We rent out automatic assembly cells, and the screwdriving stations come back battered. I want our own servo electric screwdriver module, about 1,500 a year. It hangs bit down on the cell's feed slide and drives M2.5 and M3 machine screws. Settings run from 0.3 to 0.9 N m, with 0.95 N m available at peak, 3,000 rpm and a 100 W rating. Expect a screw every 3 seconds, about 0.3 seconds of that at full torque, in halls up to 35 °C. Torque should stay within 10% of the setting, and the tip within 0.2 mm of the axis. The slide is sprung, 5 to 10 mm at 20 to 50 N, but a bad feed can put 150 N straight up the bit.

The slide's plate has a 32 mm pilot bore, clearance holes for four M4 screws on a 48 mm square, and two 4 mm pins 45 mm apart. Stations sit at 70 mm pitch. Keep it under 150 mm above the mounting face without the cable plug, reach at least 50 mm below it, and stay under 1.1 kg. Bits are the 50 mm long, 5 mm wing-shank type. Customers change them constantly, so bare fingers only and no more than 10 N. The cable ends in a keyed 18-pole size 2B push-pull plug from a 48 V three-phase servo amplifier, which also reads position. IP40 is enough. Our workshop must be able to swap a motor with hand tools.

We have CNC mills and lathes, a laser and press brake, printers and an assembly bench. Outside we can get castings, mouldings, forgings, extrusions, stampings, springs, heat treatment, grinding, plating and circuit boards.

The designer's answer:

**What one screw asks of the drive**

100 W at 3,000 rpm (314 rad/s) is 0.32 N m continuous. The top setting is 0.9 N m, but only for 0.3 s in every 3 s. Its heating equivalent is 0.9 × √(0.3/3) = 0.28 N m, so a motor rated at 0.32 N m can do it if it peaks at 0.95. Along the bit the working thrust is 20 to 50 N and the fault is 150 N. The slide is already sprung, so the spindle needs no float of its own.

**Gear or no gear**

A 5:1 planetary gear would cut the motor's peak torque to 0.19 N m. The motor would then have to turn at 15,000 rpm to give 3,000 at the bit, and gear friction would stand between motor current and screw torque. The 10% target depends on that link. A torque sensor at the bit would solve it, but it adds length and a signal from a turning shaft.

I drive directly. A bought 40 mm servo motor gives 0.32 N m rated and 0.95 N m peak at 48 V. At 3.3 A rated it makes about 0.097 N m per amp, so the peak takes about 10 A. Torque is read from current and calibrated for each unit.

**Keeping the 150 N out of the motor**

The bit holder could sit on the motor shaft. Every bad feed would then land on the motor's small bearings, and a damaged nose would cost a motor. Instead the spindle has its own two bearings, and an Oldham coupling rated at 1.5 N m joins it to the motor. Both hubs stop on shoulders. The coupling's disc has 0.5 mm free at each face, so length errors and thrust do not reach the motor.

The rear bearing, a 608, takes the thrust. A quarter of its 1,370 N static rating is 340 N, against 150 N plus 20 N of preload. Its outer ring rests on a 2.5 mm web in the mounting block. The path runs from the bit through the socket floor, spindle step, inner rings and spacer, then the 608 and the web, to the four M4 mounting screws at about 38 N each. The front bearing, a 688, floats under a wave washer that preloads both with 20 N.

The bearing centres are 14 mm apart and the tip is 52 mm ahead of the front one. One newton sideways at the tip therefore puts 4.7 N on the front bearing. A wider spacing would be stiffer but would lengthen the module. The short one also magnifies the bearings' play in their H7 seats, up to 0.026 mm in front and 0.030 mm behind: 0.013 + 0.028 × 52/14 = 0.12 mm at the tip. With the bit's own lean that passes 0.2 mm, so the seats must be bored closer or the spacing widened.

**A bit that changes with two fingers**

A collet needs tools. A plain sprung ball needs none, but a jammed screw can pull the bit past it. I use a locked ball. A 2 mm ball lies in the bit's neck, and a sprung sleeve holds it there until the sleeve is pushed back 3 mm. The spring has 0.6 mm wire, a 9.4 mm mean diameter and three active coils, which makes 0.53 N/mm. From 13 mm free it gives 3 N at its fitted 7.2 mm and 4.7 N at 4.2 mm.

A 1.5 mm slot across the spindle's nose drives the bit's wings. At 0.95 N m each wing carries 950 / (2 × 2.9) = about 160 N on 3.8 mm², or 43 MPa. The spindle is hardened 42CrMo4 and the sleeve hardened C45, both turned and then ground where they run.

The bit sits 18.5 mm deep, so the spindle's nose must stand 25 mm below the mounting face to put the tip at 56.5 mm. With 0.03 mm clearance over that depth, the tip can lean about 0.07 mm, or 0.10 mm with the bore at its upper limit.

A screwed-on acetal cone guards the rear part of the sleeve, and it comes off over the sleeve without opening the bearings.

**A housing between a 40 mm motor and a 70 mm pitch**

The mounting screws on their 48 mm square need metal outside them, and the motor needs its power connector alongside. A 60 mm square covers both and leaves 10 mm between stations, of which two guards take 7.

Milling the long body from solid would turn most of the block into chips, and a casting would need draft and machined ends. The body has one section throughout, so it is a 6063 extrusion, sawn to 92.5 mm. At 1,500 a year that is about 140 m, enough to justify a die. Open screw ports in the corners take M3 screws at both ends.

The 92.5 mm is the sum of the insides: 6 mm of plate spigot, 55 mm of motor, 7.6 mm to the top of the encoder board, 7.3 mm of plug, 0.9 mm of air and 15.7 mm of socket below the cap.

The mounting block, front plate and rear cap are milled from 6061 plate, the round flange is turned from 6061 bar, and the cone from acetal. These need true bores and flat seats, and at this volume they suit our own machines. The flange carries both bearings and is also the 32 mm pilot for the slide. Its bearing seats and pilot are turned in one chucking.

**Getting the heat out**

The housing is closed for IP40, so there is no fan. The motor's flange sits with thermal paste on a bare seat of the front plate, and plate, body and block carry the heat away. I estimate 15 W of loss and a 35 K rise, still to be tested. In a 35 °C hall the housing would be near 70 °C, too hot to hold, and at a bit change fingers also touch the cone, as the pushed-back sleeve stands just 3.8 mm out of it. So the cone is acetal. Its base is 28 mm wide, for 1.6 mm of wall where its thread ends; 25 mm would leave 0.8.

A slotted PA6 guard covers the housing, from 2 mm above the mounting face to over the cap. Its bars are 3 mm deep, and its 5 mm slots leave more than half of the sides open. The metal lies 3.5 mm behind the bars' outer face, where ISO 13857 asks for 10 mm, so the slots must narrow to 4 mm to keep fingers off. It still costs some cooling, so the rise will be above 35 K. Before release a test with the guard on, between two working neighbours, must show that the motor keeps within its limit and the sleeve is cool enough for bare fingers.

The guard is printed on our own machines, top down and without supports. A moulding would need slides for the slots, and draft that the pitch has no room for. I estimate 4 hours apiece, or 6,000 hours a year, which two printers can do.

**Position, power and the rear socket**

A magnet on the motor's rear stub turns under a 14-bit angle sensor on a small board, whose A and B signals resolve 360/2,048 = 0.18°. It sends differential A, B, index and absolute angle.

The 18-pole socket gives two contacts to each phase and two to earth, then ten for 5 V, 0 V and the four signal pairs. Two contacts at 5.5 A carry 11 A against the 10 A peak. That margin is thin, and hot magnets raise the current to an estimated 10.6 A, so the amplifier's limit is set at 11 A.

The socket comes wired as a pigtail. It enters the cap from inside, with its nut outside, so the plugs on the leads never have to pass the cap's hole.

**Building it and opening it again**

1. Press the bearings onto the spindle with the loose spacer between them, and close them with shim and clip. Fit spring, ball, sleeve and wire ring at the nose.
2. Screw the cone to the flange, drop in the wave washer, insert the spindle from behind and fix its coupling hub. Screw the flange into the block from behind.
3. Fit magnet and encoder board to the motor and zero the encoder. Fix the motor's hub, screw the motor to the front plate, slide the body over and screw it on.
4. Set the coupling disc on the spindle's hub and bring the motor unit down. The plate's pilot enters the block before the coupling meets. Turn the spindle until the tongue drops in, then fit the four block screws.
5. Push in both plugs at the body's open mouth and close the cap. Slide the guard over the housing from behind and fix it to the cap with two M3 screws.

The block screws enter from the mounting face, so the module must come off the slide before the drive can be opened.

**Check against the brief**

- Torque 0.3 to 0.9 N m, 0.95 peak, 3,000 rpm, 100 W: met by the motor's rating, but with hot magnets the peak hangs on the current below; the coupling is good for 1.5 N m.
- M2.5 and M3 screws: met for cross recesses, as both sizes take the PH1 bit.
- A screw every 3 s: met on torque, 0.28 against 0.32 N m; the temperature at 35 °C is to be tested.
- Torque within 10%: to be tested, after calibrating each unit. Hot magnets alone take about 8% (0.95 N m at 10.6 A is 0.090 N m per amp, against 0.097 cold), which the amplifier must correct.
- Tip within 0.2 mm: missed at the limits of size, as the bit's clearance takes up to 0.10 mm and the bearing seats 0.12 mm; once that is mended, total run-out is to be tested.
- 150 N up the bit: met, 170 N with preload against 340 N at the bearing.
- Sprung slide: met, but the module relies on it entirely, having no float.
- Slide plate: met, with the 32 mm pilot, four M4 threads and two pin holes.
- 70 mm pitch: met, 67 mm wide with the guard, which leaves 3 mm between neighbours.
- Under 150 mm above the face: met, 133 mm with the socket.
- 50 mm reach: met, 56.5 mm.
- Under 1.1 kg: to be weighed with the guard on; the estimate is 1.01 kg (motor 0.37, body, plate and cap 0.29, block 0.14, guard 0.06, the rest 0.15).
- Bit change by fingers under 10 N: met on force, with 4.7 N from the spring at full travel; the sleeve's temperature is to be tested.
- Cable and amplifier: met on plug and signals. The peak current isn't shown, with an estimated 10.6 A against 11 A; it must be measured hot, and above 11 A the motor needs a winding with more torque per amp.
- IP40: to be tested; it rests on bearing shields and a 0.25 mm gap round the sleeve.
- Motor swap with hand tools: met with hex keys, off the slide, as our bench makes up each spare motor with its magnet glued on and its encoder board zeroed. The torque must then be calibrated again. Spindle bearings need a press.
- 1,500 a year: shown only for the guard's printing; the hours on our mills, lathes and bench must still be worked out.

There is no brake, so the spindle turns freely once the amplifier is off.

design.py (build123d, millimetres) builds the pieces and their assembly, and ends with product, the parts list, where each made piece names the folder of its shop programs. Its other words: bodies: what moves as one, the first standing still; joins: how the copies of a body hold; joints: a tree, each at 0 in the pose drawn; after: joints that move first; holds_by: the pair that keeps a setting, or hand, or load; lifted: off the floor for this move; flexible: thin and springy; stops: copies that meet at the end of a range; springs: their two ends; cables: drawn only; order: each copy with the way it comes from, and how far; show: about six seconds of the product at work; stands: false if it is held, hung or bolted down; mounted: what a wall, door or bench holds; comes_out: pulls right out; part_of: the larger machine; yearly: how many are made in a year; spec: the ratings, loads, sizes and flows of such a product; aside: pushed off its place meanwhile; drives: what moves each axis; tools: tool points with their payload. Part 1 of 2:

FILE: design.py
"""Servo screwdriver module for automatic machines: 60 mm square, 67 with its guard, 100 W, direct drive, 0.95 N m peak for settings of 0.3 to 0.9, 3,000 rpm.

It hangs bit down on the host's feed slide, which is sprung for 5 to 10 mm at 20 to 50 N.
Every piece has z along the spindle, rising toward the rear cap."""
import math

from build123d import *


# ---------------------------------------------------------------- housing
WIDTH, CORNER_R = 60, 2
BLOCK_H, PLATE_H, BODY_L, CAP_H = 20, 10, 92.5, 3.5
EDGE, LEAD_IN = 0.3, 0.5
PILOT_PLAY = 0.03
DRILL_POINT = 140

# Metric coarse threads: pitch, tap drill, clearance hole
THREADS = {2.5: (0.45, 2.05, 2.9), 3: (0.5, 2.5, 3.4), 4: (0.7, 3.3, 4.5)}
PAST_THREAD = 3  # pitches of drilled hole under a blind thread
REAM_STOCK, PAST_REAM = 0.2, 1

# Body: 6063 extrusion
WALL, PROFILE_R = 2.5, 0.8
GROOVES, GROOVE_PITCH, GROOVE_DEPTH, RIB_R = 32, 1.67, 0.5, 0.4
RIBBED_FACES = 4
PORT_SQUARE, PORT_BOSS, PORT_SLIT, PORT_THREAD = 50, 8.2, 1.2, 9  # four open M3 screw ports
SPIGOT_H, SPIGOT_PLAY, SPIGOT_R = 2, 0.4, 2  # cap and plate enter the body between its screw ports
SPIGOT_X, SPIGOT_Y = WIDTH - 2 * PORT_BOSS - SPIGOT_PLAY, WIDTH - 2 * WALL - SPIGOT_PLAY

# Mounting block
BLOCK_CHAMFER = 2.5
WEB_T, WEB_HOLE, POCKET_D = 2.5, 20, 38  # the web behind the flange takes the thrust of the rear bearing's outer ring
BLOCK_SCREW_X, BLOCK_SCREW_Y, BLOCK_CBORE_D, BLOCK_CBORE_DEPTH = 43, 24, 8, 6  # four M4 beside the flange
MOUNT_SQUARE, MOUNT_THREAD = 48, 8  # machine mount, four M4
HOST_PIN_SPAN, HOST_PIN_D, HOST_PIN_DEPTH = 45, 4, 6  # H7 for the host's ISO 2338 pins
DOWEL_AT, DOWEL_D, DOWEL_L = (0, -23), 3, 8  # clocks block to plate
DOWEL_SEAT, DOWEL_SLIP, DOWEL_ROOM = 2.98, 3.1, 5  # tight in the plate, free and clear of the floor in the block

# Front plate
PLATE_CBORE_D, PLATE_CBORE_DEPTH, PLATE_THREAD = 6, 3.5, 7.1
PLATE_PAST_THREAD = 2  # the block screws' holes take a bottoming tap, and keep a floor beside the motor's seat
PILOT_H, PILOT_BORE = 4.5, 33  # enters the block 1.5 before the coupling's tongue reaches its disc, and clears the flange's screws
# The motor is cooled through its flange: it sits with thermal paste on a bare seat, and plate, ribbed body and block shed its 15 W at about 35 K, and more under the guard
MOTOR_SEAT_H, MOTOR_THREAD = 6, 8.2

# Rear cap and its push-pull socket of size 2B, M15 x 1, for the standard 18-pole 2B plug of the host's cable.
# The socket enters the cap from inside and has its nut outside, so that its pigtail and plugs pass through neither
CAP_RIM, CAP_POCKET_R = 2.5, 4.5
CSK_D, CSK_HEAD_D = 6.8, 6.72  # ISO 10642 M3
SOCKET_D, SOCKET_PITCH, SOCKET_FLATS, SOCKET_PLAY = 15, 1, 13.5, 0.2
SOCKET_FLANGE_D, SOCKET_FLANGE_H, SOCKET_OUT, SOCKET_IN = 18, 1.8, 7, 17.2
SOCKET_BORE, PLUG_DEPTH, KEYWAY = 12, 12.5, (1.5, 0.7)  # takes the plug's 12 mm barrel; the pins keep 2.3 from the bore, for its insulator and contacts
PIN_D, PIN_L, CUP_L, OUTER_PINS, INNER_PINS = 0.7, 4, 2, (6.7, 12), (3.5, 6)  # pitch circle, count
NUT_FLATS, NUT_H = 17, 3

# Guard, printed: its bars lie close round the hot housing and keep fingers off it. At the host's 70 mm pitch, 3 mm stay free between two
GUARD_PLAY, GUARD_WALL, GUARD_TOP, GUARD_UP = 0.5, 3, 2.5, 2
GUARD_W = WIDTH + 2 * (GUARD_PLAY + GUARD_WALL)
GUARD_SLOT_W, GUARD_SLOT_PITCH, GUARD_SLOTS = 5, 7, 8  # across each side
GUARD_SLOT_L, GUARD_ROW_PITCH, GUARD_ROWS = 36, 39, 3
GUARD_HOLE, GUARD_SCREW_SPAN = 22, 50  # clears the socket's nut; two M3 into the cap

# ---------------------------------------------------------------- nose
FLANGE_D, FLANGE_OUT = 32, 5  # the machine mount's pilot
NOSE_THREAD, NOSE_PITCH, NOSE_L = 20, 0.75, 4.5  # M20 x 0.75 for the cone
RELIEF_W, NOSE_RELIEF_D, CONE_RELIEF_D = 1.2, 18.9, 20.2
FLANGE_BOLT_CIRCLE, FLANGE_THREAD = 27, 6.3  # four M2.5 from behind
UNDERCUT_W, UNDERCUT = 1, 0.2
CONE_BASE_D, CONE_TIP_D, CONE_L, CONE_BORE = 28, 17, 12.5, 12.5
CONE_ROOM = 0.3  # the cone is only a guard: it seats on the flange's face, and its floor stays clear of the nose
NOTCH_W, NOTCH_SPAN, NOTCH_DEPTH = 2, 15, 2  # two notches in the cone's mouth, for a peg key at 0.5 N m, as the cone is acetal

# Spindle bearings: bore, outside, width, inner ring's outside. The front one floats; the rear one is shut in between flange and block
BEARING = (8, 16, 5, 10.6)  # 688ZZ
THRUST_BEARING = (8, 22, 7, 12.5)  # 608ZZ takes all the thrust: C0 1,370 N, so 340 N for good and over 1,000 N in a knock
BALL_SHARE, RACE_PLAY = 0.5, 0.02  # the balls' size against a bearing's section, and their room in the raceway
JOURNAL_D, SEAT_D, BEARING_W = BEARING[:3]
_, THRUST_SEAT_D, THRUST_BEARING_W, _ = THRUST_BEARING
THRUST_SEAT_PLAY, THRUST_SHOULDER_D = 0.1, 19  # the flange seats on the web, and its shoulder meets the outer ring only
JOURNAL_GRIP = 0.004  # the middle of k5
SPACER_L, INNER_SPACER = 8, (8.1, 10.4)
PRELOAD_WASHER, PRELOAD_FREE, PRELOAD_FITTED = (12.5, 15.8), 2, 1  # a wave washer presses both bearings toward the web with 20 N, warm or cold
SHIM_D, SHIM_T = 10.5, 0.3  # picked from 0.2 to 0.6, so that the clip just enters
CLIP_GROOVE_D, CLIP_D, CLIP_T, CLIP_PLAY, CLIP_LAND = 6, 12, 0.7, 0.05, 1.25  # DIN 6799

# Bit: 5 mm round wing shank, cross tip
BIT_D, BIT_L, BIT_PLAY = 5, 50, 0.03
WING_SPAN, WING_T, WING_L, WING_FROM_END = 6.7, 1.4, 4.5, 7
NECK_D, BIT_FLOAT = 3.8, 0.4  # the ball has room both ways in the bit's neck, so that thrust goes to the socket's floor
NECK_FLANK = 30  # the neck's flanks meet the ball 60 degrees off the axis, and lift it up to a friction of 0.57
TIP_D, TIP_ANGLE, FLUTE_ROOT, FLUTE_R = 0.9, 26.5, 0.4, 22

# Spindle and bit holder. Ball, land and spring run in lithium grease
NOSE_OUT, CHUCK_D = 25, 7.95
CHUCK_L, SOCKET_DEPTH = 16.2, 18.5
GRIND_STOCK, HSS_POINT = 0.2, 118
COLLAR_D, COLLAR_T, STEP_D, STEP_T = 11.6, 1, 10, 0.5
STUB_D, FLAT_DEPTH = 6, 0.5
SLOT_W, SLOT_L = 1.5, 12
RING_WIRE, RING_GROOVE_D, RING_GROOVE_R, RING_AT = 0.8, 7.2, 0.5, 2.2  # DIN 7993 A8
BALL_D, BALL_HOLE, BALL_AT = 2, 2.05, 4.5
BALL_DRILL_TIP = 1.8  # the drill's point leaves a lip that keeps the ball out of an empty socket; 0.1 deeper or shallower still works
SLEEVE_D, SLEEVE_SETBACK = 12, 0.7
SLEEVE_L, SLEEVE_TRAVEL = 12.5, 3  # its land is 5.9 long, so that a push on one side of the rim doesn't cock it
SLEEVE_BORE, SLEEVE_RELIEF_D, SPRING_ROOM_D, SPRING_ROOM_L = 8, 9.6, 10.4, 4.2
SPRING_WIRE, SPRING_D, SPRING_COILS, SPRING_FREE = 0.6, 10, 3, 13  # 3 N locked, 4.7 N pushed in

# Short Oldham coupling 19 x 18. Both hubs stop on shoulders. The disc's two gaps take up the lengths of housing, bearings
# and shafts, which add up to 0.8 at worst, so that nothing is set and no thrust reaches the motor
COUPLING_D, HUB_L, DISC_L, TONGUE_W, TONGUE_H, DISC_GAP = 19, 5.5, 6, 4, 4, 0.5
TONGUE_RELIEF_D = 8  # the two tongues pass each other in the disc's middle
SET_SCREW_L = 5

# ---------------------------------------------------------------- motor
# 40 mm servo flange: 30 h7 pilot, two 4.5 holes on a 46 circle, 8 h6 shaft; ordered with a short, stepped shaft, a rear stub and no encoder
MOTOR_W, MOTOR_CHAMFER, MOTOR_BOLT_CIRCLE, MOTOR_SCALLOP_D = 40, 3, 46, 7.8
MOTOR_PILOT_D, MOTOR_PILOT_H, MOTOR_SHAFT_D, MOTOR_LIP_BORE = 30, 2.5, 8, 14
SHIELD_T, SHIELD_SPIGOT, SHIELD_LIP, FRAME_L, REAR_SHIELD_T = 5, 1.5, 2, 43, 7
STATOR_D, STATOR_BORE, YOKE_T, STACK_AT, STACK_L = 36, 20, 2.3, 11, 30
TEETH, TOOTH_W, SHOE_T, SLOT_MOUTH, COIL_HEAD = 12, 2.8, 1, 1.2, 3.5
POLES, POLE_ARC, POLE_T, AIR_GAP = 10, 32, 2, 0.3
FRONT_BEARING, REAR_BEARING, WAVE_T = (8, 19, 6, 11.5), (6, 15, 5, 8.9), 0.6  # 698ZZ and 696ZZ
WINDING_BOARD_T, TIE_SCREW_L = 1, 54
WELL_D, WELL_BORE, WELL_H = 38, 31, 6
REAR_STUB_D, REAR_STUB_L, REAR_STUB_AT = 4, 2.3, 53.5
PHASE_PLUG, POWER_PITCH, POWER_POLES = (18, 5.4, 8), 4.2, 4  # single-row Mini-Fit: U, V, W and the motor's frame
PHASE_HEADER_L, PHASE_HEADER_AT = 22, 40  # it rises past the encoder, so that its plug stands free under the body's mouth
PHASE_PIN_D, PHASE_PIN_L, PHASE_PIN_GRIP = 2, 5, 0.03

# Encoder
MAGNET_D, MAGNET_H, GLUE_GAP, HOLDER_D, HOLDER_L = 6, 2.5, 0.05, 8, 5
BOARD_D, BOARD_T, BOARD_SCREW_SPAN, BOARD_HOLE, BOARD_THREAD, BOARD_BOSS_D = 35.6, 1.6, 27, 2.7, 5.5, 5.6
BOARD_FLAT, BOARD_PLAY = 16.8, 0.2  # the board drops into the well's rim, one way round only, and its test pads lie open
HEADER, HEADER_Y, HEADER_WALL, PLUG_TOP = (15.75, 4.25, 4.2), -9.5, 0.6, 7.3  # JST GH, ten poles
SIGNAL_PITCH, SIGNALS = 1.25, 10

# Pigtail of the socket: two flat looms, long enough for the cap to lie beside the open body while their plugs go in
POWER_WIRE_D, SIGNAL_WIRE_D = 1.1, 0.8  # ETFE, 0.25 mm2 (two to a pole) and 0.14 mm2
WIRE_BEND, WIRE_GAP = 3.2, 0.1  # bend radius in diameters; room between neighbours
POWER_LOOP, SIGNAL_LOOP, LOOM_UNDER_CAP, LOOM_FAN = 20, 15, 12.2, 1.5


def point_length(d, angle=DRILL_POINT):
    return d / 2 / math.tan(math.radians(angle / 2))


# ---------------------------------------------------------------- levels, from the mounting face
Z_PLATE = BLOCK_H
Z_BODY = Z_PLATE + PLATE_H
Z_CAP = Z_BODY + BODY_L
Z_TOP = Z_CAP + CAP_H
Z_MOTOR = Z_BODY + MOTOR_SEAT_H
Z_FLANGE = -FLANGE_OUT - NOSE_L
Z_CONE = -FLANGE_OUT - CONE_L
Z_SPINDLE = -NOSE_OUT
Z_SLEEVE = Z_SPINDLE + SLEEVE_SETBACK
Z_TIP = Z_SPINDLE + SOCKET_DEPTH - BIT_L
Z_BEARING = Z_SPINDLE + CHUCK_L + COLLAR_T + STEP_T
Z_SPACER = Z_BEARING + BEARING_W
Z_THRUST_BEARING = Z_SPACER + SPACER_L
Z_SHIM = Z_THRUST_BEARING + THRUST_BEARING_W
Z_HUB = Z_SHIM + SHIM_T + CLIP_T + CLIP_PLAY + CLIP_LAND
Z_DISC = Z_HUB + HUB_L + DISC_GAP
Z_MOTOR_HUB = Z_DISC + DISC_L + DISC_GAP + HUB_L
Z_SPRING = Z_SLEEVE + SLEEVE_L - SPRING_ROOM_L
Z_REAR_SHIELD = Z_MOTOR + SHIELD_T + FRAME_L
Z_BOARD = Z_REAR_SHIELD + REAR_SHIELD_T + WELL_H
Z_PHASE_PLUG = Z_MOTOR + PHASE_HEADER_AT + PHASE_HEADER_L
Z_PHASE_LEADS = Z_PHASE_PLUG + PHASE_PLUG[2]
Z_SIGNAL_LEADS = Z_BOARD + BOARD_T + PLUG_TOP
Z_CUPS = Z_TOP - SOCKET_IN - CUP_L
Z_LOOM = Z_CAP - LOOM_UNDER_CAP

SPINDLE_L = Z_HUB + HUB_L - Z_SPINDLE
RECESS_DEPTH = Z_SHIM
FLANGE_L = RECESS_DEPTH - Z_FLANGE
SEAT_DEPTH = RECESS_DEPTH - Z_BEARING + PRELOAD_FITTED
THRUST_SEAT_DEPTH = THRUST_BEARING_W + THRUST_SEAT_PLAY
CONE_FLOOR = Z_FLANGE - CONE_ROOM - Z_CONE
MOTOR_STEP = Z_MOTOR - Z_MOTOR_HUB
INSERT_L = SOCKET_OUT + SOCKET_IN - PLUG_DEPTH
GUARD_L = Z_TOP - GUARD_UP
SOCKET_BORED = SOCKET_DEPTH - point_length(2 * LEAD_IN + BIT_PLAY - GRIND_STOCK, HSS_POINT)  # the bit's chamfered end seats in the drill's cone
BALL_R = (NECK_D + BALL_D) / 2
BALL_TRAVEL = (SLEEVE_RELIEF_D - BALL_D) / 2 - BALL_R
SPRING_FITTED = Z_SPINDLE + CHUCK_L - Z_SPRING
SLEEVE_LAND_AT = RING_AT - SLEEVE_SETBACK + RING_WIRE / math.sqrt(2)  # the 45 degree ramp rests on the wire ring
PHASE_Y = (MOTOR_W + PHASE_PLUG[1]) / 2
POWER_XS = [(k - (POWER_POLES - 1) / 2) * POWER_PITCH + side * (POWER_WIRE_D + WIRE_GAP) / 2 for k in range(POWER_POLES) for side in (-1, 1)]
SIGNAL_XS = [((SIGNALS - 1) / 2 - k) * SIGNAL_PITCH for k in range(SIGNALS)]  # 5 V, 0 V, then the pairs A, B, index, PWM


def grid(x, y):
    return [(sx * x / 2, sy * y / 2) for sx, sy in ((1, 1), (-1, 1), (-1, -1), (1, -1))]


def on_circle(d, *angles):
    return [(d / 2 * math.cos(math.radians(a)), d / 2 * math.sin(math.radians(a))) for a in angles]


PORTS = grid(PORT_SQUARE, PORT_SQUARE)
BLOCK_SCREWS = grid(BLOCK_SCREW_X, BLOCK_SCREW_Y)
MOUNT_HOLES = grid(MOUNT_SQUARE, MOUNT_SQUARE)
HOST_PINS = on_circle(HOST_PIN_SPAN, 0, 180)
FLANGE_SCREWS = on_circle(FLANGE_BOLT_CIRCLE, 45, 135, 225, 315)
MOTOR_SCREWS = on_circle(MOTOR_BOLT_CIRCLE, 135, 315)
MOTOR_TIES = on_circle(MOTOR_BOLT_CIRCLE, 45, 225)
BOARD_SCREWS = on_circle(BOARD_SCREW_SPAN, 0, 180)
GUARD_SCREWS = on_circle(GUARD_SCREW_SPAN, 0, 180)
PINS = sorted((place for d, count in (OUTER_PINS, INNER_PINS) for place in on_circle(d, *((k + 0.5) * 360 / count for k in range(count)))), key=lambda place: -place[1])
POWER_PINS = [(x, y) for x, y in PINS if x > PIN_D]  # two each for earth, W, V and U
SIGNAL_PINS = [place for place in PINS if place not in POWER_PINS]

UP = (Align.CENTER, Align.CENTER, Align.MIN)
DOWN = (Align.CENTER, Align.CENTER, Align.MAX)
FLIP = (180, 0, 0)


# ---------------------------------------------------------------- shared features
def half_section(points):
    """The sketch of a turned shape, from its (radius, z) corners."""
    with BuildSketch(Plane.XZ) as sketch:
        with BuildLine():
            Polyline(*points, close=True)
        make_face()
    return sketch.sketch


def drilled(d, depth, angle=DRILL_POINT, mouth=0):
    """A blind hole that runs down from z = 0 and ends in the drill's point."""
    with BuildPart(mode=Mode.PRIVATE) as hole:
        revolve(half_section([(0, 0), (d / 2, 0), (d / 2, -depth), (0, -depth - point_length(d, angle))]), Axis.Z)
        if mouth:
            Cone(d / 2, d / 2 + mouth, mouth, align=DOWN)
    return hole.part


def stepped(d, depth, pilot_d, pilot_depth):
    """A tapped or reamed blind hole, with its lead-in and the drilled hole that goes on under it."""
    with BuildPart(mode=Mode.PRIVATE) as hole:
        revolve(half_section([(0, 0), (d / 2 + EDGE, 0), (d / 2, -EDGE), (d / 2, -depth), (pilot_d / 2, -depth), (pilot_d / 2, -pilot_depth),
                              (0, -pilot_depth - point_length(pilot_d))]), Axis.Z)
    return hole.part


def tap_drill_depth(d, depth, past=PAST_THREAD):
    return depth + past * THREADS[d][0]


def tapped(d, depth, past=PAST_THREAD):
    return stepped(d, depth, THREADS[d][1], tap_drill_depth(d, depth, past))


def reamed(d, depth):
    return stepped(d, depth, round(d - REAM_STOCK, 1), depth + PAST_REAM)


def from_rear(places, z):
    return [Location((x, y, z)) for x, y in places]


def from_front(places, z):
    return [Location((x, y, z), FLIP) for x, y in places]


def outline_at(part, z):
    return part.faces().filter_by(Plane.XY).filter_by_position(Axis.Z, z - 0.01, z + 0.01).sort_by(SortBy.AREA)[-1].outer_wire().edges()


def circle_at(part, d, z):
    return [e for e in part.edges().filter_by(GeomType.CIRCLE) if abs(2 * e.radius - d) < 0.01 and (e.arc_center - Vector(0, 0, z)).length < 0.01]


def ring(bore, outside, height):
    with BuildPart() as part:
        with BuildSketch():
            Circle(outside / 2)
            Circle(bore / 2, mode=Mode.SUBTRACT)
        extrude(amount=height)
    return part.part


# ---------------------------------------------------------------- housing
def rib_grooves():
    """What one face loses to its grooves: round roots that run into round rib tips. The face lies along y at x = 0."""
    both_r = (GROOVE_PITCH ** 2 / 4 + GROOVE_DEPTH ** 2) / (2 * GROOVE_DEPTH)
    sink, reach = GROOVE_DEPTH * RIB_R / both_r, GROOVE_PITCH / 2 * (1 - RIB_R / both_r)
    roots = [(k - (GROOVES - 1) / 2) * GROOVE_PITCH for k in range(GROOVES)]
    end = GROOVES * GROOVE_PITCH / 2
    with BuildSketch() as grooves:
        with BuildLine():
            for y in roots:
                ThreePointArc((-sink, y - reach), (-GROOVE_DEPTH, y), (-sink, y + reach))
            for y in roots[:-1]:
                ThreePointArc((-sink, y + reach), (0, y + GROOVE_PITCH / 2), (-sink, y + GROOVE_PITCH - reach))
            RadiusArc((-sink, roots[-1] + reach), (0, end), -RIB_R)
            RadiusArc((0, -end), (-sink, roots[0] - reach), -RIB_R)
            Polyline((0, end), (WALL, end), (WALL, -end), (0, -end))
        make_face()
    return grooves.sketch


def body_section():
    """The extrusion die's opening."""
    inside, grooves = WIDTH - 2 * WALL, rib_grooves()
    ribbed = GROOVES * GROOVE_PITCH
    with BuildSketch() as room:
        Rectangle(inside, inside)
        with Locations(*grid(WIDTH - PORT_BOSS, WIDTH - PORT_BOSS)):
            Rectangle(PORT_BOSS, PORT_BOSS, mode=Mode.SUBTRACT)
        fillet(room.vertices(), PROFILE_R)
        with Locations(*PORTS):
            Circle(THREADS[3][1] / 2)
        with PolarLocations(PORT_SQUARE / math.sqrt(2), 4, 45):
            Rectangle(PORT_BOSS, PORT_SLIT, align=(Align.MAX, Align.CENTER))
    with BuildSketch() as section:
        RectangleRounded(WIDTH, WIDTH, CORNER_R)
        with PolarLocations(WIDTH / 2, RIBBED_FACES):
            Rectangle(WALL, ribbed)
            add(grooves, mode=Mode.SUBTRACT)
        add(room.sketch, mode=Mode.SUBTRACT)
    return section.sketch


def make_body():
    section = body_section()
    with BuildPart() as body:
        extrude(section, amount=BODY_L)
        with Locations(*from_front(PORTS, 0), *from_rear(PORTS, BODY_L)):
            Cylinder(3 / 2, PORT_THREAD, align=DOWN, mode=Mode.SUBTRACT)
    return body.part


def make_rear_cap():
    with BuildPart() as cap:
        with BuildSketch():
            RectangleRounded(WIDTH, WIDTH, CORNER_R)
        extrude(amount=CAP_H)
        chamfer(outline_at(cap, CAP_H), LEAD_IN)
        with BuildSketch():  # rim that enters the body
            RectangleRounded(SPIGOT_X, SPIGOT_Y, SPIGOT_R)
            RectangleRounded(SPIGOT_X - 2 * CAP_RIM, SPIGOT_Y - 2 * CAP_RIM, CAP_POCKET_R, mode=Mode.SUBTRACT)
        extrude(amount=-SPIGOT_H)
        chamfer(outline_at(cap, -SPIGOT_H), LEAD_IN)
        with BuildSketch():  # the socket's hole, with two flats against turning
            Circle((SOCKET_D + SOCKET_PLAY) / 2)
            Rectangle(SOCKET_FLATS + SOCKET_PLAY, WIDTH, mode=Mode.INTERSECT)
        extrude(amount=CAP_H, mode=Mode.SUBTRACT)
        with Locations(*from_rear(PORTS, CAP_H)):
            CounterSinkHole(THREADS[3][2] / 2, CSK_D / 2, counter_sink_angle=90)
        with Locations(*GUARD_SCREWS):
            Hole(3 / 2)  # M3 for the guard
    return cap.part


def make_guard():
    inside, top = WIDTH + 2 * GUARD_PLAY, GUARD_L + GUARD_TOP
    slots = [((k - (GUARD_SLOTS - 1) / 2) * GUARD_SLOT_PITCH, GUARD_L / 2 + (row - (GUARD_ROWS - 1) / 2) * GUARD_ROW_PITCH)
             for k in range(GUARD_SLOTS) for row in range(GUARD_ROWS)]
    with BuildPart() as guard:
        with BuildSketch():
            RectangleRounded(GUARD_W, GUARD_W, CORNER_R + GUARD_PLAY + GUARD_WALL)
        extrude(amount=top)
        chamfer(outline_at(guard, top), LEAD_IN)
        with BuildSketch():
            RectangleRounded(inside, inside, CORNER_R + GUARD_PLAY)
        extrude(amount=GUARD_L, mode=Mode.SUBTRACT)
        with Locations(*[(x, 0, z) for x, z in slots]):  # each cut goes through two opposite sides
            Box(GUARD_SLOT_W, 2 * WIDTH, GUARD_SLOT_L, mode=Mode.SUBTRACT)
        with Locations(*[(0, y, z) for y, z in slots]):
            Box(2 * WIDTH, GUARD_SLOT_W, GUARD_SLOT_L, mode=Mode.SUBTRACT)
        Hole(GUARD_HOLE / 2)
        with Locations(*GUARD_SCREWS):
            Hole(THREADS[3][2] / 2)
    return guard.part


def make_front_plate():
    rear = PLATE_H + MOTOR_SEAT_H
    block_thread, motor_thread, dowel_seat = tapped(4, PLATE_THREAD, PLATE_PAST_THREAD), tapped(4, MOTOR_THREAD), reamed(DOWEL_SEAT, DOWEL_L / 2)
    with BuildPart() as plate:
        with BuildSketch():
            RectangleRounded(WIDTH, WIDTH, CORNER_R)
        extrude(amount=PLATE_H)
        chamfer(outline_at(plate, 0), EDGE)
        with BuildSketch(Plane.XY.offset(PLATE_H)):  # carries the motor and enters the body
            RectangleRounded(SPIGOT_X, SPIGOT_Y, SPIGOT_R)
        extrude(amount=MOTOR_SEAT_H)
        chamfer(outline_at(plate, rear), LEAD_IN)
        Cylinder((POCKET_D - PILOT_PLAY) / 2, PILOT_H, align=DOWN)  # centres the block
        chamfer(outline_at(plate, -PILOT_H), LEAD_IN)
        Cylinder(PILOT_BORE / 2, PILOT_H, align=DOWN, mode=Mode.SUBTRACT)
        Hole(MOTOR_PILOT_D / 2)  # H7 for the 40 mm servo flange's pilot
        chamfer(circle_at(plate, MOTOR_PILOT_D, rear) + circle_at(plate, PILOT_BORE, -PILOT_H), EDGE)
        with Locations(*from_front(PORTS, 0)):
            CounterBoreHole(THREADS[3][2] / 2, PLATE_CBORE_D / 2, PLATE_CBORE_DEPTH)
        with Locations(*from_rear(MOTOR_SCREWS, rear)):
            add(motor_thread, mode=Mode.SUBTRACT)
        with Locations(*from_front(BLOCK_SCREWS, 0)):
            add(block_thread, mode=Mode.SUBTRACT)
        with Locations(*from_front([DOWEL_AT], 0)):
            add(dowel_seat, mode=Mode.SUBTRACT)
    return plate.part


def make_mounting_block():
    mount_thread, host_pin, dowel_hole = tapped(4, MOUNT_THREAD), reamed(HOST_PIN_D, HOST_PIN_DEPTH), drilled(DOWEL_SLIP, DOWEL_ROOM, mouth=EDGE)
    with BuildPart() as block:
        with BuildSketch() as outline:
            Rectangle(WIDTH, WIDTH)
            chamfer(outline.vertices(), BLOCK_CHAMFER)
        extrude(amount=BLOCK_H)
        chamfer(outline_at(block, 0), LEAD_IN)
        Cylinder(FLANGE_D / 2, RECESS_DEPTH, align=UP, mode=Mode.SUBTRACT)  # H7 for the round flange
        with Locations((0, 0, RECESS_DEPTH + WEB_T)):
            Cylinder(POCKET_D / 2, BLOCK_H, align=UP, mode=Mode.SUBTRACT)  # room for the coupling, H7 for the plate
        Hole(WEB_HOLE / 2)  # passes the coupling's hub
        chamfer(circle_at(block, FLANGE_D, 0) + circle_at(block, POCKET_D, BLOCK_H), EDGE)
        with Locations(*FLANGE_SCREWS):
            Hole(THREADS[2.5][2] / 2)
        with Locations(*from_front(BLOCK_SCREWS, 0)):
            CounterBoreHole(THREADS[4][2] / 2, BLOCK_CBORE_D / 2, BLOCK_CBORE_DEPTH)
        with Locations(*from_front(MOUNT_HOLES, 0)):
            add(mount_thread, mode=Mode.SUBTRACT)
        with Locations(*from_front(HOST_PINS, 0)):
            add(host_pin, mode=Mode.SUBTRACT)
        with Locations(*from_rear([DOWEL_AT], BLOCK_H)):
            add(dowel_hole, mode=Mode.SUBTRACT)
    return block.part


# ---------------------------------------------------------------- nose
def make_round_flange():
    pilot, shoulder = FLANGE_D - PILOT_PLAY, FLANGE_L - THRUST_SEAT_DEPTH
    screw_thread, relief = tapped(2.5, FLANGE_THREAD), ring(NOSE_RELIEF_D, FLANGE_D, RELIEF_W)
    with BuildPart() as flange:
        Cylinder(NOSE_THREAD / 2, NOSE_L, align=UP)
        with Locations((0, 0, NOSE_L)):
            Cylinder(pilot / 2, FLANGE_L - NOSE_L, align=UP)
        Hole(CONE_BORE / 2)  # the lip that carries the wave washer
        with Locations((0, 0, FLANGE_L)):
            Cylinder(SEAT_D / 2, SEAT_DEPTH, align=DOWN, mode=Mode.SUBTRACT)  # H7 for a 688 bearing
            Cylinder(THRUST_SEAT_D / 2, THRUST_SEAT_DEPTH, align=DOWN, mode=Mode.SUBTRACT)  # H7 for a 608 bearing
        with Locations((0, 0, NOSE_L - RELIEF_W)):
            add(relief, mode=Mode.SUBTRACT)
        chamfer(circle_at(flange, SEAT_D, shoulder), (THRUST_SHOULDER_D - SEAT_D) / 2)
        chamfer(circle_at(flange, NOSE_THREAD, 0) + circle_at(flange, pilot, FLANGE_L), LEAD_IN)
        chamfer(circle_at(flange, THRUST_SEAT_D, FLANGE_L) + circle_at(flange, pilot, NOSE_L), EDGE)
        with Locations(*from_rear(FLANGE_SCREWS, FLANGE_L)):
            add(screw_thread, mode=Mode.SUBTRACT)
    return flange.part


def make_nose_cone():
    with BuildPart() as cone:
        Cone(CONE_TIP_D / 2, CONE_BASE_D / 2, CONE_L, align=UP)
        fillet(circle_at(cone, CONE_TIP_D, 0), LEAD_IN)
        Hole(CONE_BORE / 2)
        with Locations((0, 0, CONE_FLOOR)):  # screws onto the flange's nose
            Cylinder(NOSE_THREAD / 2, CONE_L, align=UP, mode=Mode.SUBTRACT)
            Cylinder(CONE_RELIEF_D / 2, RELIEF_W, align=UP, mode=Mode.SUBTRACT)
        chamfer(circle_at(cone, CONE_BORE, CONE_FLOOR) + circle_at(cone, NOSE_THREAD, CONE_L), EDGE)
        with BuildSketch():
            SlotOverall(NOTCH_SPAN, NOTCH_W)
        extrude(amount=NOTCH_DEPTH, mode=Mode.SUBTRACT)
    return cone.part


def make_spindle():
    journal, stub = Z_BEARING - Z_SPINDLE, Z_HUB - Z_SPINDLE
    ball_hole = drilled(BALL_HOLE, CHUCK_D / 2 - BALL_DRILL_TIP - point_length(BALL_HOLE, HSS_POINT), HSS_POINT)
    socket = drilled(BIT_D - GRIND_STOCK, SOCKET_BORED, HSS_POINT)
    clip_groove = ring(CLIP_GROOVE_D, COLLAR_D, CLIP_T + CLIP_PLAY)
    undercut, stub_undercut = (ring(d - 2 * UNDERCUT, COLLAR_D, UNDERCUT_W) for d in (JOURNAL_D, STUB_D))
    with BuildPart() as spindle:
        for d, start, end in ((CHUCK_D, 0, CHUCK_L), (COLLAR_D, CHUCK_L, CHUCK_L + COLLAR_T), (STEP_D, CHUCK_L + COLLAR_T, journal),
                              (JOURNAL_D + JOURNAL_GRIP, journal, stub), (STUB_D - PILOT_PLAY, stub, SPINDLE_L)):  # the journal takes a 688 and a 608 bearing
            with Locations((0, 0, start)):
                Cylinder(d / 2, end - start, align=UP)
        add(socket, rotation=FLIP, mode=Mode.SUBTRACT)
        Cylinder(BIT_D / 2, SOCKET_BORED, align=UP, mode=Mode.SUBTRACT)  # H7 for the 5 mm wing-shank bit
        chamfer(circle_at(spindle, CHUCK_D, 0) + circle_at(spindle, BIT_D, 0) + circle_at(spindle, JOURNAL_D + JOURNAL_GRIP, stub)
                + circle_at(spindle, STUB_D - PILOT_PLAY, SPINDLE_L), EDGE)
        with Locations((0, 0, RING_AT)):
            Torus(RING_GROOVE_D / 2 + RING_GROOVE_R, RING_GROOVE_R, mode=Mode.SUBTRACT)
        with Locations((0, 0, CHUCK_L - UNDERCUT_W), (0, 0, journal)):  # run-outs for the grinding wheel
            add(undercut, mode=Mode.SUBTRACT)
        with Locations((0, 0, stub)):
            add(stub_undercut, mode=Mode.SUBTRACT)
        with Locations((0, 0, Z_SHIM + SHIM_T - Z_SPINDLE)):
            add(clip_groove, mode=Mode.SUBTRACT)
        Box(SLOT_W, COLLAR_D, SLOT_L, align=UP, mode=Mode.SUBTRACT)  # drives the bit's wings
        with Locations(Location((CHUCK_D / 2, 0, BALL_AT), (0, 90, 0))):
            add(ball_hole, mode=Mode.SUBTRACT)
        with Locations((STUB_D / 2 - FLAT_DEPTH, 0, stub + LEAD_IN)):  # for the coupling's set screw
            Box(STUB_D, STUB_D, HUB_L, align=(Align.MIN, Align.CENTER, Align.MIN), mode=Mode.SUBTRACT)
    return spindle.part


def make_release_sleeve():
    ramp = (SLEEVE_RELIEF_D - SLEEVE_BORE) / 2
    with BuildPart() as sleeve:
        Cylinder(SLEEVE_D / 2, SLEEVE_L, align=UP)
        Hole(SLEEVE_BORE / 2)  # the land that holds the ball in the bit's neck
        Cylinder(SLEEVE_RELIEF_D / 2, SLEEVE_LAND_AT - ramp, align=UP, mode=Mode.SUBTRACT)  # frees the ball
        with Locations((0, 0, SLEEVE_LAND_AT)):
            Cone(SLEEVE_RELIEF_D / 2, SLEEVE_BORE / 2, ramp, align=DOWN, mode=Mode.SUBTRACT)
        with Locations((0, 0, SLEEVE_L)):
            Cylinder(SPRING_ROOM_D / 2, SPRING_ROOM_L, align=DOWN, mode=Mode.SUBTRACT)
        chamfer(circle_at(sleeve, SLEEVE_D, 0), LEAD_IN)
        chamfer(circle_at(sleeve, SLEEVE_BORE, SLEEVE_L - SPRING_ROOM_L), EDGE)
    return sleeve.part


def make_sleeve_spring():
    """The room that its coils take"""
    return ring(SPRING_D - 2 * SPRING_WIRE, SPRING_D, SPRING_FITTED)


def make_inner_spacer():
    bore, outside = INNER_SPACER
    with BuildPart() as spacer:
        Cylinder(outside / 2, SPACER_L, align=UP)
        Hole(bore / 2)
        chamfer(circle_at(spacer, bore, 0) + circle_at(spacer, bore, SPACER_L), EDGE)
    return spacer.part


def make_preload_washer():
    """The room that its three waves take"""
    return ring(*PRELOAD_WASHER, PRELOAD_FITTED)


def make_bit():
    """Its flutes are plain vees"""
    r = (BIT_D - BIT_PLAY) / 2
    point = (r - TIP_D / 2) / math.tan(math.radians(TIP_ANGLE))
    neck, floor = Z_SPINDLE + BALL_AT - Z_TIP, BIT_FLOAT + BALL_D / 2 * math.tan(math.radians(NECK_FLANK / 2))
    mouth = floor + (BIT_D - NECK_D) / 2 / math.tan(math.radians(NECK_FLANK))
    groove = half_section([(NECK_D / 2, neck - floor), (BIT_D / 2, neck - mouth), (BIT_D / 2, neck + mouth), (NECK_D / 2, neck + floor)])
    cutter = half_section([(FLUTE_R, 0), (FLUTE_R - BIT_D, BIT_D), (FLUTE_R - BIT_D, -BIT_D)])
    with BuildPart() as flute:
        revolve(cutter, Axis.Z)
    with BuildPart() as bit:
        revolve(half_section([(0, 0), (TIP_D / 2, EDGE / 2), (r, point), (r, BIT_L - LEAD_IN), (r - LEAD_IN, BIT_L), (0, BIT_L)]), Axis.Z)
        with PolarLocations(FLUTE_R + FLUTE_ROOT, 4):
            add(flute.part, rotation=(90, 0, 0), mode=Mode.SUBTRACT)
        with Locations((0, 0, BIT_L - WING_FROM_END)):
            Box(WING_T, WING_SPAN, WING_L, align=DOWN)
        revolve(groove, Axis.Z, mode=Mode.SUBTRACT)  # the neck that the ball lies in
    return bit.part


def make_ball():
    with BuildPart() as ball:
        Sphere(BALL_D / 2)
    return ball.part


def make_wire_ring():
    with BuildPart() as wire:
        with BuildSketch(Plane.XZ):
            with Locations(((RING_GROOVE_D + RING_WIRE) / 2, 0)):
                Circle(RING_WIRE / 2)
        revolve(axis=Axis.Z, revolution_arc=330)
    return wire.part


def make_shim():
    return ring(INNER_SPACER[0], SHIM_D, SHIM_T)


def make_e_clip():
    with BuildPart() as clip:
        with BuildSketch():
            Circle(CLIP_D / 2)
            Circle(CLIP_GROOVE_D / 2, mode=Mode.SUBTRACT)
            Rectangle(CLIP_D, 0.85 * CLIP_GROOVE_D, align=(Align.MIN, Align.CENTER), mode=Mode.SUBTRACT)
        extrude(amount=CLIP_T)
    return clip.part


def ball_track(bore, outside, width, play=0):
    """The room that a deep-groove bearing's balls run in"""
    with BuildPart(mode=Mode.PRIVATE) as track:
        with Locations((0, 0, width / 2)):
            Torus((bore + outside) / 4, BALL_SHARE * (outside - bore) / 4 + play)
    return track.part


def inner_ring(bore, outside, width, land):
    raceway = ball_track(bore, outside, width, RACE_PLAY)
    with BuildPart() as part:
        Cylinder(land / 2, width, align=UP)
        Hole(bore / 2)
        add(raceway, mode=Mode.SUBTRACT)
    return part.part


def outer_ring(bore, outside, width, land):
    """With its balls and its two sunken shields."""
    balls = ball_track(bore, outside, width)
    with BuildPart() as part:
        Cylinder(outside / 2, width, align=UP)
        Hole(land / 2 + 0.05)
        add(balls)
        with Locations((0, 0, 0), (0, 0, width - EDGE)):
            Cylinder((outside + bore - land) / 2, EDGE, align=UP, mode=Mode.SUBTRACT)
    return part.part


def coupling_hub():
    with BuildPart() as hub:
        Box(TONGUE_W, COUPLING_D, HUB_L + TONGUE_H, align=UP)
        chamfer(hub.edges().filter_by(Axis.Y).group_by(Axis.Z)[-1], LEAD_IN)
        Cylinder(COUPLING_D / 2, HUB_L + TONGUE_H, align=UP, mode=Mode.INTERSECT)
        Cylinder(COUPLING_D / 2, HUB_L, align=UP)
        Hole(STUB_D / 2)
        with Locations((0, 0, HUB_L)):
            Cylinder(TONGUE_RELIEF_D / 2, TONGUE_H, align=UP, mode=Mode.SUBTRACT)
        chamfer(circle_at(hub, STUB_D, 0) + circle_at(hub, COUPLING_D, 0), EDGE)
        with Locations(Location((0, 0, HUB_L / 2), (0, 90, 0))):
            Cylinder(4 / 2, COUPLING_D, align=UP, mode=Mode.SUBTRACT)
    return hub.part


def make_coupling_disc():
    with BuildPart() as disc:
        Box(COUPLING_D, COUPLING_D, DISC_L, align=UP)
        Box(TONGUE_W, COUPLING_D, TONGUE_H, align=UP, mode=Mode.SUBTRACT)
        with Locations((0, 0, DISC_L)):
            Box(COUPLING_D, TONGUE_W, TONGUE_H, align=DOWN, mode=Mode.SUBTRACT)
        chamfer(disc.edges().filter_by(Axis.Y).group_by(Axis.Z)[0].sort_by(Axis.X)[1:3]
                + disc.edges().filter_by(Axis.X).group_by(Axis.Z)[-1].sort_by(Axis.Y)[1:3], LEAD_IN)
        Cylinder(COUPLING_D / 2, DISC_L, align=UP, mode=Mode.INTERSECT)
        Hole(TONGUE_RELIEF_D / 2)
    return disc.part


# ---------------------------------------------------------------- the bought motor
def motor_section(at_screws):
    with BuildSketch() as section:
        Rectangle(MOTOR_W, MOTOR_W)
        chamfer(section.vertices(), MOTOR_CHAMFER)
        with Locations(*MOTOR_SCREWS):
            Circle(at_screws / 2, mode=Mode.SUBTRACT)
        if at_screws == MOTOR_SCALLOP_D:  # open to the corner, for the screw's head and the driver
            with PolarLocations(MOTOR_BOLT_CIRCLE / 2, 2, 135):
                Rectangle(at_screws, at_screws, align=(Align.MIN, Align.CENTER), mode=Mode.SUBTRACT)
        with Locations(*MOTOR_TIES):
            Circle(2.5 / 2, mode=Mode.SUBTRACT)
    return section.sketch


def make_motor_front_shield():
    section = motor_section(THREADS[4][2])
    with BuildPart() as shield:
        extrude(section, amount=SHIELD_T)
        Cylinder((MOTOR_PILOT_D - PILOT_PLAY) / 2, MOTOR_PILOT_H, align=DOWN)
        chamfer(outline_at(shield, -MOTOR_PILOT_H), EDGE)
        Cylinder(STATOR_D / 2, SHIELD_T + SHIELD_SPIGOT, align=UP)
        Hole(MOTOR_LIP_BORE / 2)
        with Locations((0, 0, SHIELD_LIP - MOTOR_PILOT_H)):
            Cylinder(FRONT_BEARING[1] / 2, FRAME_L, align=UP, mode=Mode.SUBTRACT)
    return shield.part


def make_motor_frame():
    section = motor_section(MOTOR_SCALLOP_D)
    with BuildPart() as frame:
        extrude(section, amount=FRAME_L)
        Hole(STATOR_D / 2)
        with Locations((0, MOTOR_W / 2, STACK_AT + STACK_L + COIL_HEAD - SHIELD_T)):  # the phase leads' window
            Box(PHASE_PLUG[0] - 2, MOTOR_W / 4, WINDING_BOARD_T, align=UP, mode=Mode.SUBTRACT)
    return frame.part


def make_motor_rear_shield():
    section, screw_thread = motor_section(MOTOR_SCALLOP_D), tapped(2.5, BOARD_THREAD)
    well, board_seat = ring(WELL_BORE, WELL_D, WELL_H + BOARD_T), board_outline(BOARD_PLAY)
    with BuildPart() as shield:
        extrude(section, amount=REAR_SHIELD_T)
        Cylinder(STATOR_D / 2, SHIELD_SPIGOT, align=DOWN)
        with Locations((0, 0, REAR_SHIELD_T)):
            add(well)
            with Locations(*BOARD_SCREWS):
                Cylinder(BOARD_BOSS_D / 2, WELL_H, align=UP)
        extrude(Pos(Z=REAR_SHIELD_T + WELL_H) * board_seat, amount=BOARD_T, mode=Mode.SUBTRACT)
        chamfer(shield.faces().sort_by(Axis.Z)[-1].inner_wires()[0].edges(), EDGE)
        Hole(HOLDER_D / 2 + 1)
        with Locations((0, 0, REAR_BEARING[2] + WAVE_T)):
            Cylinder(REAR_BEARING[1] / 2, FRAME_L, align=DOWN, mode=Mode.SUBTRACT)
        with Locations(*from_rear(BOARD_SCREWS, REAR_SHIELD_T + WELL_H)):
            add(screw_thread, mode=Mode.SUBTRACT)
    return shield.part


def make_stator_core():
    with BuildPart() as core:
        with BuildSketch():
            Circle(STATOR_D / 2)
            Circle(STATOR_D / 2 - YOKE_T, mode=Mode.SUBTRACT)
            Circle(STATOR_BORE / 2 + SHOE_T)
            with PolarLocations(STATOR_BORE / 2 + SHOE_T / 2, TEETH, 180 / TEETH):
                Rectangle(2 * SHOE_T, SLOT_MOUTH, mode=Mode.SUBTRACT)
            with PolarLocations(STATOR_BORE / 2, TEETH):
                Rectangle((STATOR_D - STATOR_BORE - YOKE_T) / 2, TOOTH_W, align=(Align.MIN, Align.CENTER))
            Circle(STATOR_BORE / 2, mode=Mode.SUBTRACT)
        extrude(amount=STACK_L)
    return core.part


def make_stator_coil():
    near, far, spread = STATOR_BORE / 2 + SHOE_T + 0.2, STATOR_D / 2 - YOKE_T - 0.6, math.tan(math.pi / TEETH * 0.95)
    with BuildPart() as coil:
        with BuildSketch(Plane.XY.offset(-COIL_HEAD)):
            Polygon((near, -near * spread), (far, -far * spread), (far, far * spread), (near, near * spread), align=None)
        extrude(amount=STACK_L + 2 * COIL_HEAD)
        Box(STATOR_D, TOOTH_W, STACK_L, align=UP, mode=Mode.SUBTRACT)
    return coil.part


def make_winding_board():
    return ring(STATOR_BORE + 1, STATOR_D - 1, WINDING_BOARD_T)


def make_rotor():
    front, rear = SHIELD_LIP - MOTOR_PILOT_H + FRONT_BEARING[2], SHIELD_T + FRAME_L
    tip = -MOTOR_STEP - HUB_L
    with BuildPart() as rotor:
        for d, start, end in ((STUB_D - PILOT_PLAY, tip, -MOTOR_STEP), (MOTOR_SHAFT_D, -MOTOR_STEP, rear), (MOTOR_SHAFT_D + 2, front, STACK_AT),
                              (STATOR_BORE - 2 * (AIR_GAP + POLE_T), STACK_AT, STACK_AT + STACK_L),
                              (REAR_BEARING[0], rear, REAR_STUB_AT), (REAR_STUB_D - GLUE_GAP, REAR_STUB_AT, REAR_STUB_AT + REAR_STUB_L)):
            with Locations((0, 0, start)):
                Cylinder(d / 2, end - start, align=UP)
        chamfer(circle_at(rotor, STUB_D - PILOT_PLAY, tip) + circle_at(rotor, REAR_STUB_D - GLUE_GAP, REAR_STUB_AT + REAR_STUB_L), EDGE)
        with Locations((0, STUB_D / 2 - FLAT_DEPTH, tip)):
            Box(STUB_D, STUB_D, HUB_L - LEAD_IN, align=(Align.CENTER, Align.MIN, Align.MIN), mode=Mode.SUBTRACT)
    return rotor.part


def make_rotor_magnet():
    with BuildPart() as magnet:
        with BuildSketch(Plane.XZ):
            with Locations((STATOR_BORE / 2 - AIR_GAP, 0)):
                Rectangle(POLE_T, STACK_L, align=(Align.MAX, Align.MIN))
        revolve(axis=Axis.Z, revolution_arc=POLE_ARC)
    return magnet.part


def make_wave_washer():
    return ring(REAR_BEARING[1] - 3, REAR_BEARING[1] - 0.2, WAVE_T)


def make_phase_header():
    wide, deep, _ = PHASE_PLUG
    with BuildPart() as header:
        Box(wide, deep, PHASE_HEADER_L, align=UP)
        with Locations((0, -deep / 2, STACK_AT + STACK_L + COIL_HEAD - PHASE_HEADER_AT)):  # leads to the winding board
            Box(wide - 2, (MOTOR_W - STATOR_D + 1) / 2, WINDING_BOARD_T, align=(Align.CENTER, Align.MAX, Align.MIN))
        with Locations((0, 0, PHASE_HEADER_L)):
            with GridLocations(POWER_PITCH, 0, POWER_POLES, 1):
                Cylinder((PHASE_PIN_D + PHASE_PIN_GRIP) / 2, PHASE_PIN_L, align=UP)
            with Locations((wide / 2, deep / 2)):  # key
                Box(1, 1, PHASE_PIN_L, align=(Align.MAX, Align.MAX, Align.MIN))
    return header.part


# ---------------------------------------------------------------- encoder
def make_magnet_holder():
    with BuildPart() as holder:
        Cylinder(HOLDER_D / 2, HOLDER_L, align=UP)
        Hole(REAR_STUB_D / 2)
        with Locations((0, 0, HOLDER_L)):
            Cylinder((MAGNET_D + GLUE_GAP) / 2, MAGNET_H, align=DOWN, mode=Mode.SUBTRACT)
        chamfer(circle_at(holder, REAR_STUB_D, 0) + circle_at(holder, MAGNET_D + GLUE_GAP, HOLDER_L), EDGE)
    return holder.part


def make_encoder_magnet():
    with BuildPart() as magnet:
        Cylinder(MAGNET_D / 2, MAGNET_H, align=UP)
        chamfer(magnet.edges().filter_by(GeomType.CIRCLE), UNDERCUT)
    return magnet.part


def board_outline(play=0):
    with BuildSketch() as outline:
        Circle((BOARD_D + play) / 2)
        with Locations((0, BOARD_FLAT + play / 2)):
            Rectangle(BOARD_D, BOARD_D, align=(Align.CENTER, Align.MIN), mode=Mode.SUBTRACT)
    return outline.sketch


def make_encoder_board():
    outline = board_outline()
    with BuildPart() as board:
        extrude(outline, amount=BOARD_T)
        with Locations(*BOARD_SCREWS):
            Hole(BOARD_HOLE / 2)
    return board.part


def plug_section():
    """The keyed outline that the signal plug and its header share."""
    wide, deep = HEADER[0] - 4 * HEADER_WALL, HEADER[1] - 2 * HEADER_WALL
    with BuildSketch() as section:
        Rectangle(wide, deep)
        with Locations((0, -deep / 2)):
            with GridLocations(wide + HEADER_WALL, 0, 2, 1):
                Rectangle(HEADER_WALL, deep / 3, align=(Align.CENTER, Align.MIN))
    return section.sketch


def make_signal_header():
    mouth = plug_section()
    with BuildPart() as header:
        Box(*HEADER, align=UP)
        extrude(Pos(Z=2 * HEADER_WALL) * mouth, amount=HEADER[2], mode=Mode.SUBTRACT)
    return header.part


def make_signal_plug():
    section = plug_section()
    with BuildPart() as plug:
        extrude(section, amount=PLUG_TOP - 2 * HEADER_WALL)
    return plug.part


# ---------------------------------------------------------------- socket and harness
def make_socket_shell():
    mouth = CAP_H + SOCKET_OUT
    with BuildPart() as shell:
        with BuildSketch():
            Circle(SOCKET_D / 2)
            Rectangle(SOCKET_FLATS, SOCKET_D, mode=Mode.INTERSECT)
        extrude(amount=mouth)
        Cylinder(SOCKET_FLANGE_D / 2, SOCKET_FLANGE_H, align=DOWN)
        Cylinder(SOCKET_D / 2, SOCKET_IN - CAP_H, align=DOWN)
        Hole(SOCKET_BORE / 2)
        chamfer(outline_at(shell, mouth) + circle_at(shell, SOCKET_BORE, mouth) + circle_at(shell, SOCKET_FLANGE_D, -SOCKET_FLANGE_H), EDGE)
        with Locations((0, SOCKET_BORE / 2, mouth)):  # for the plug's key
            Box(KEYWAY[0], 2 * KEYWAY[1], SOCKET_OUT, align=DOWN, mode=Mode.SUBTRACT)
    return shell.part


def make_socket_insert():
    with BuildPart() as insert:
        with BuildSketch():
            Circle(SOCKET_BORE / 2)
            with Locations(*PINS):
                Circle(PIN_D / 2, mode=Mode.SUBTRACT)
        extrude(amount=INSERT_L)
    return insert.part


def contact():
    with BuildPart() as pin:
        Cylinder(PIN_D / 2, CUP_L + INSERT_L + PIN_L, align=UP)
        chamfer(pin.edges().sort_by(Axis.Z)[-1], PIN_D / 4)
    return pin.part


def make_socket_nut():
    with BuildPart() as nut:
        with BuildSketch():
            RegularPolygon(NUT_FLATS / 2, 6, major_radius=False)
            Circle(SOCKET_D / 2, mode=Mode.SUBTRACT)
        extrude(amount=NUT_H)
    return nut.part


def make_phase_plug():
    wide, deep, high = PHASE_PLUG
    with BuildPart() as plug:
        Box(wide, deep, high, align=UP)
        with GridLocations(POWER_PITCH, 0, POWER_POLES, 1):
            Cylinder(PHASE_PIN_D / 2, PHASE_PIN_L + LEAD_IN, align=UP, mode=Mode.SUBTRACT)
        with Locations((wide / 2, deep / 2)):  # keyway
            Box(1.1, 1.1, high, align=(Align.MAX, Align.MAX, Align.MIN), mode=Mode.SUBTRACT)
    return plug.part


# ---------------------------------------------------------------- standard fasteners
def cap_screw(d, length):
    """ISO 4762"""
    head, key = {2.5: (4.5, 2), 3: (5.5, 2.5), 4: (7, 3)}[d]
    with BuildPart() as screw:
        Cylinder(head / 2, d, align=UP)
        Cylinder(d / 2, length, align=DOWN)
        chamfer(circle_at(screw, head, d) + circle_at(screw, d, -length), d / 10)
        with BuildSketch(Plane.XY.offset(d)):
            RegularPolygon(key / 2, 6, major_radius=False)
        extrude(amount=-0.55 * d, mode=Mode.SUBTRACT)
    return screw.part


def make_countersunk_screw():
    """ISO 10642 M3 x 10"""
    d, head, length, key = 3, CSK_HEAD_D, 10, 2
    with BuildPart() as screw:
        Cone(d / 2, head / 2, (head - d) / 2, align=DOWN)
        Cylinder(d / 2, length, align=DOWN)
        chamfer(circle_at(screw, d, -length), EDGE)
        with BuildSketch():
            RegularPolygon(key / 2, 6, major_radius=False)
        extrude(amount=-1.3, mode=Mode.SUBTRACT)
    return screw.part


def make_set_screw():
    """ISO 4026 M4 x 5"""
    d, key = 4, 2
    with BuildPart() as screw:
        Cylinder(d / 2, SET_SCREW_L, align=DOWN)
        chamfer(circle_at(screw, d, -SET_SCREW_L), LEAD_IN)
        with BuildSketch():
            RegularPolygon(key / 2, 6, major_radius=False)
        extrude(amount=-SET_SCREW_L / 2, mode=Mode.SUBTRACT)
    return screw.part


def make_dowel():
    with BuildPart() as pin:
        Cylinder(DOWEL_D / 2, DOWEL_L, align=UP)
        chamfer(pin.edges().filter_by(GeomType.CIRCLE), EDGE)
    return pin.part


def at(z, x=0, y=0, turn=(0, 0, 0)):
    """A place in the product, from its level above the mounting face."""
    return Location((x, y, z - Z_TIP), turn)


def spot(z, x=0, y=0):
    return [x, y, z - Z_TIP]

if __name__ == "__main__":
    coil, pole, set_screw, cap_fixing = make_stator_coil(), make_rotor_magnet(), make_set_screw(), make_countersunk_screw()
    hub, pin, tie = coupling_hub(), contact(), cap_screw(2.5, TIE_SCREW_L)
    block_screw, body_screw, flange_screw = cap_screw(4, 20), cap_screw(3, 12), cap_screw(2.5, 8)
    motor_screw, board_screw, guard_screw = cap_screw(4, 12), cap_screw(2.5, 6), cap_screw(3, 6)
    z_front_bearing, z_board_top = Z_MOTOR + SHIELD_LIP - MOTOR_PILOT_H, Z_BOARD + BOARD_T
    assembly = Compound(children=[
        at(0) * make_mounting_block(),  # Mounting block-1
        at(Z_PLATE) * make_front_plate(),  # Front plate-1
        at(Z_BODY) * make_body(),  # Body-1
        at(Z_CAP) * make_rear_cap(),  # Rear cap-1
        at(GUARD_UP) * make_guard(),  # Guard-1
        at(Z_FLANGE) * make_round_flange(),  # Round flange-1
        at(Z_CONE) * make_nose_cone(),  # Nose cone-1
        at(Z_SPINDLE) * make_spindle(),  # Spindle-1
        at(Z_SLEEVE) * make_release_sleeve(),  # Release sleeve-1
        at(Z_SPRING) * make_sleeve_spring(),  # Sleeve spring-1
        at(Z_SPINDLE + BALL_AT, BALL_R) * make_ball(),  # Locking ball-1
        at(Z_SPINDLE + RING_AT, turn=(0, 0, 195)) * make_wire_ring(),  # Wire ring-1
        at(Z_TIP) * make_bit(),  # Bit-1
        at(Z_BEARING - PRELOAD_FITTED) * make_preload_washer(),  # Preload washer-1
        at(Z_BEARING) * inner_ring(*BEARING),  # Bearing inner ring-1
        at(Z_BEARING) * outer_ring(*BEARING),  # Bearing outer ring-1
        at(Z_SPACER) * make_inner_spacer(),  # Inner spacer-1
        at(Z_THRUST_BEARING) * inner_ring(*THRUST_BEARING),  # Rear bearing inner ring-1
        at(Z_THRUST_BEARING) * outer_ring(*THRUST_BEARING),  # Rear bearing outer ring-1
        at(Z_SHIM) * make_shim(),  # Shim-1
        at(Z_SHIM + SHIM_T) * make_e_clip(),  # E-clip-1
        at(Z_HUB) * hub,  # Spindle hub-1
        at(Z_DISC) * make_coupling_disc(),  # Coupling disc-1
        at(Z_MOTOR_HUB, turn=(180, 0, -90)) * hub,  # Motor hub-1
        at(Z_HUB + HUB_L / 2, STUB_D / 2 - FLAT_DEPTH + SET_SCREW_L, turn=(0, 90, 0)) * set_screw,  # Set screw-1
        at(Z_MOTOR_HUB - HUB_L / 2, 0, STUB_D / 2 - FLAT_DEPTH + SET_SCREW_L, (-90, 0, 0)) * set_screw,  # Set screw-2
        at(Z_MOTOR) * make_motor_front_shield(),  # Motor front shield-1
        at(Z_MOTOR + SHIELD_T) * make_motor_frame(),  # Motor frame-1
        at(Z_REAR_SHIELD) * make_motor_rear_shield(),  # Motor rear shield-1
        at(Z_MOTOR + STACK_AT) * make_stator_core(),  # Stator core-1
        *[at(Z_MOTOR + STACK_AT, turn=(0, 0, k * 360 / TEETH)) * coil for k in range(TEETH)],  # Stator coil
        at(Z_MOTOR + STACK_AT + STACK_L + COIL_HEAD) * make_winding_board(),  # Winding board-1
        at(Z_MOTOR) * make_rotor(),  # Rotor-1
        *[at(Z_MOTOR + STACK_AT, turn=(0, 0, k * 360 / POLES)) * pole for k in range(POLES)],  # Rotor magnet
        at(z_front_bearing) * inner_ring(*FRONT_BEARING),  # Motor front inner ring-1
        at(z_front_bearing) * outer_ring(*FRONT_BEARING),  # Motor front outer ring-1
        at(Z_REAR_SHIELD) * inner_ring(*REAR_BEARING),  # Motor rear inner ring-1
        at(Z_REAR_SHIELD) * outer_ring(*REAR_BEARING),  # Motor rear outer ring-1
        at(Z_REAR_SHIELD + REAR_BEARING[2]) * make_wave_washer(),  # Motor wave washer-1
        *[at(Z_REAR_SHIELD + REAR_SHIELD_T, x, y) * tie for x, y in MOTOR_TIES],  # Motor tie screw
        at(Z_MOTOR + PHASE_HEADER_AT, 0, PHASE_Y) * make_phase_header(),  # Phase header-1
        at(Z_MOTOR + REAR_STUB_AT) * make_magnet_holder(),  # Magnet holder-1
        at(Z_MOTOR + REAR_STUB_AT + HOLDER_L - MAGNET_H) * make_encoder_magnet(),  # Encoder magnet-1
        at(Z_BOARD) * make_encoder_board(),  # Encoder board-1
        at(z_board_top, 0, HEADER_Y) * make_signal_header(),  # Signal header-1
        at(z_board_top + 2 * HEADER_WALL, 0, HEADER_Y) * make_signal_plug(),  # Signal plug-1
        at(Z_PHASE_PLUG, 0, PHASE_Y) * make_phase_plug(),  # Phase plug-1
        at(Z_CAP) * make_socket_shell(),  # Socket shell-1
        at(Z_TOP - SOCKET_IN) * make_socket_insert(),  # Socket insert-1
        *[at(Z_CUPS, x, y) * pin for x, y in POWER_PINS],  # Power contact
        *[at(Z_CUPS, x, y) * pin for x, y in SIGNAL_PINS],  # Signal contact
        at(Z_TOP) * make_socket_nut(),  # Socket nut-1
        at(Z_PLATE - DOWEL_L / 2, *DOWEL_AT) * make_dowel(),  # Dowel-1
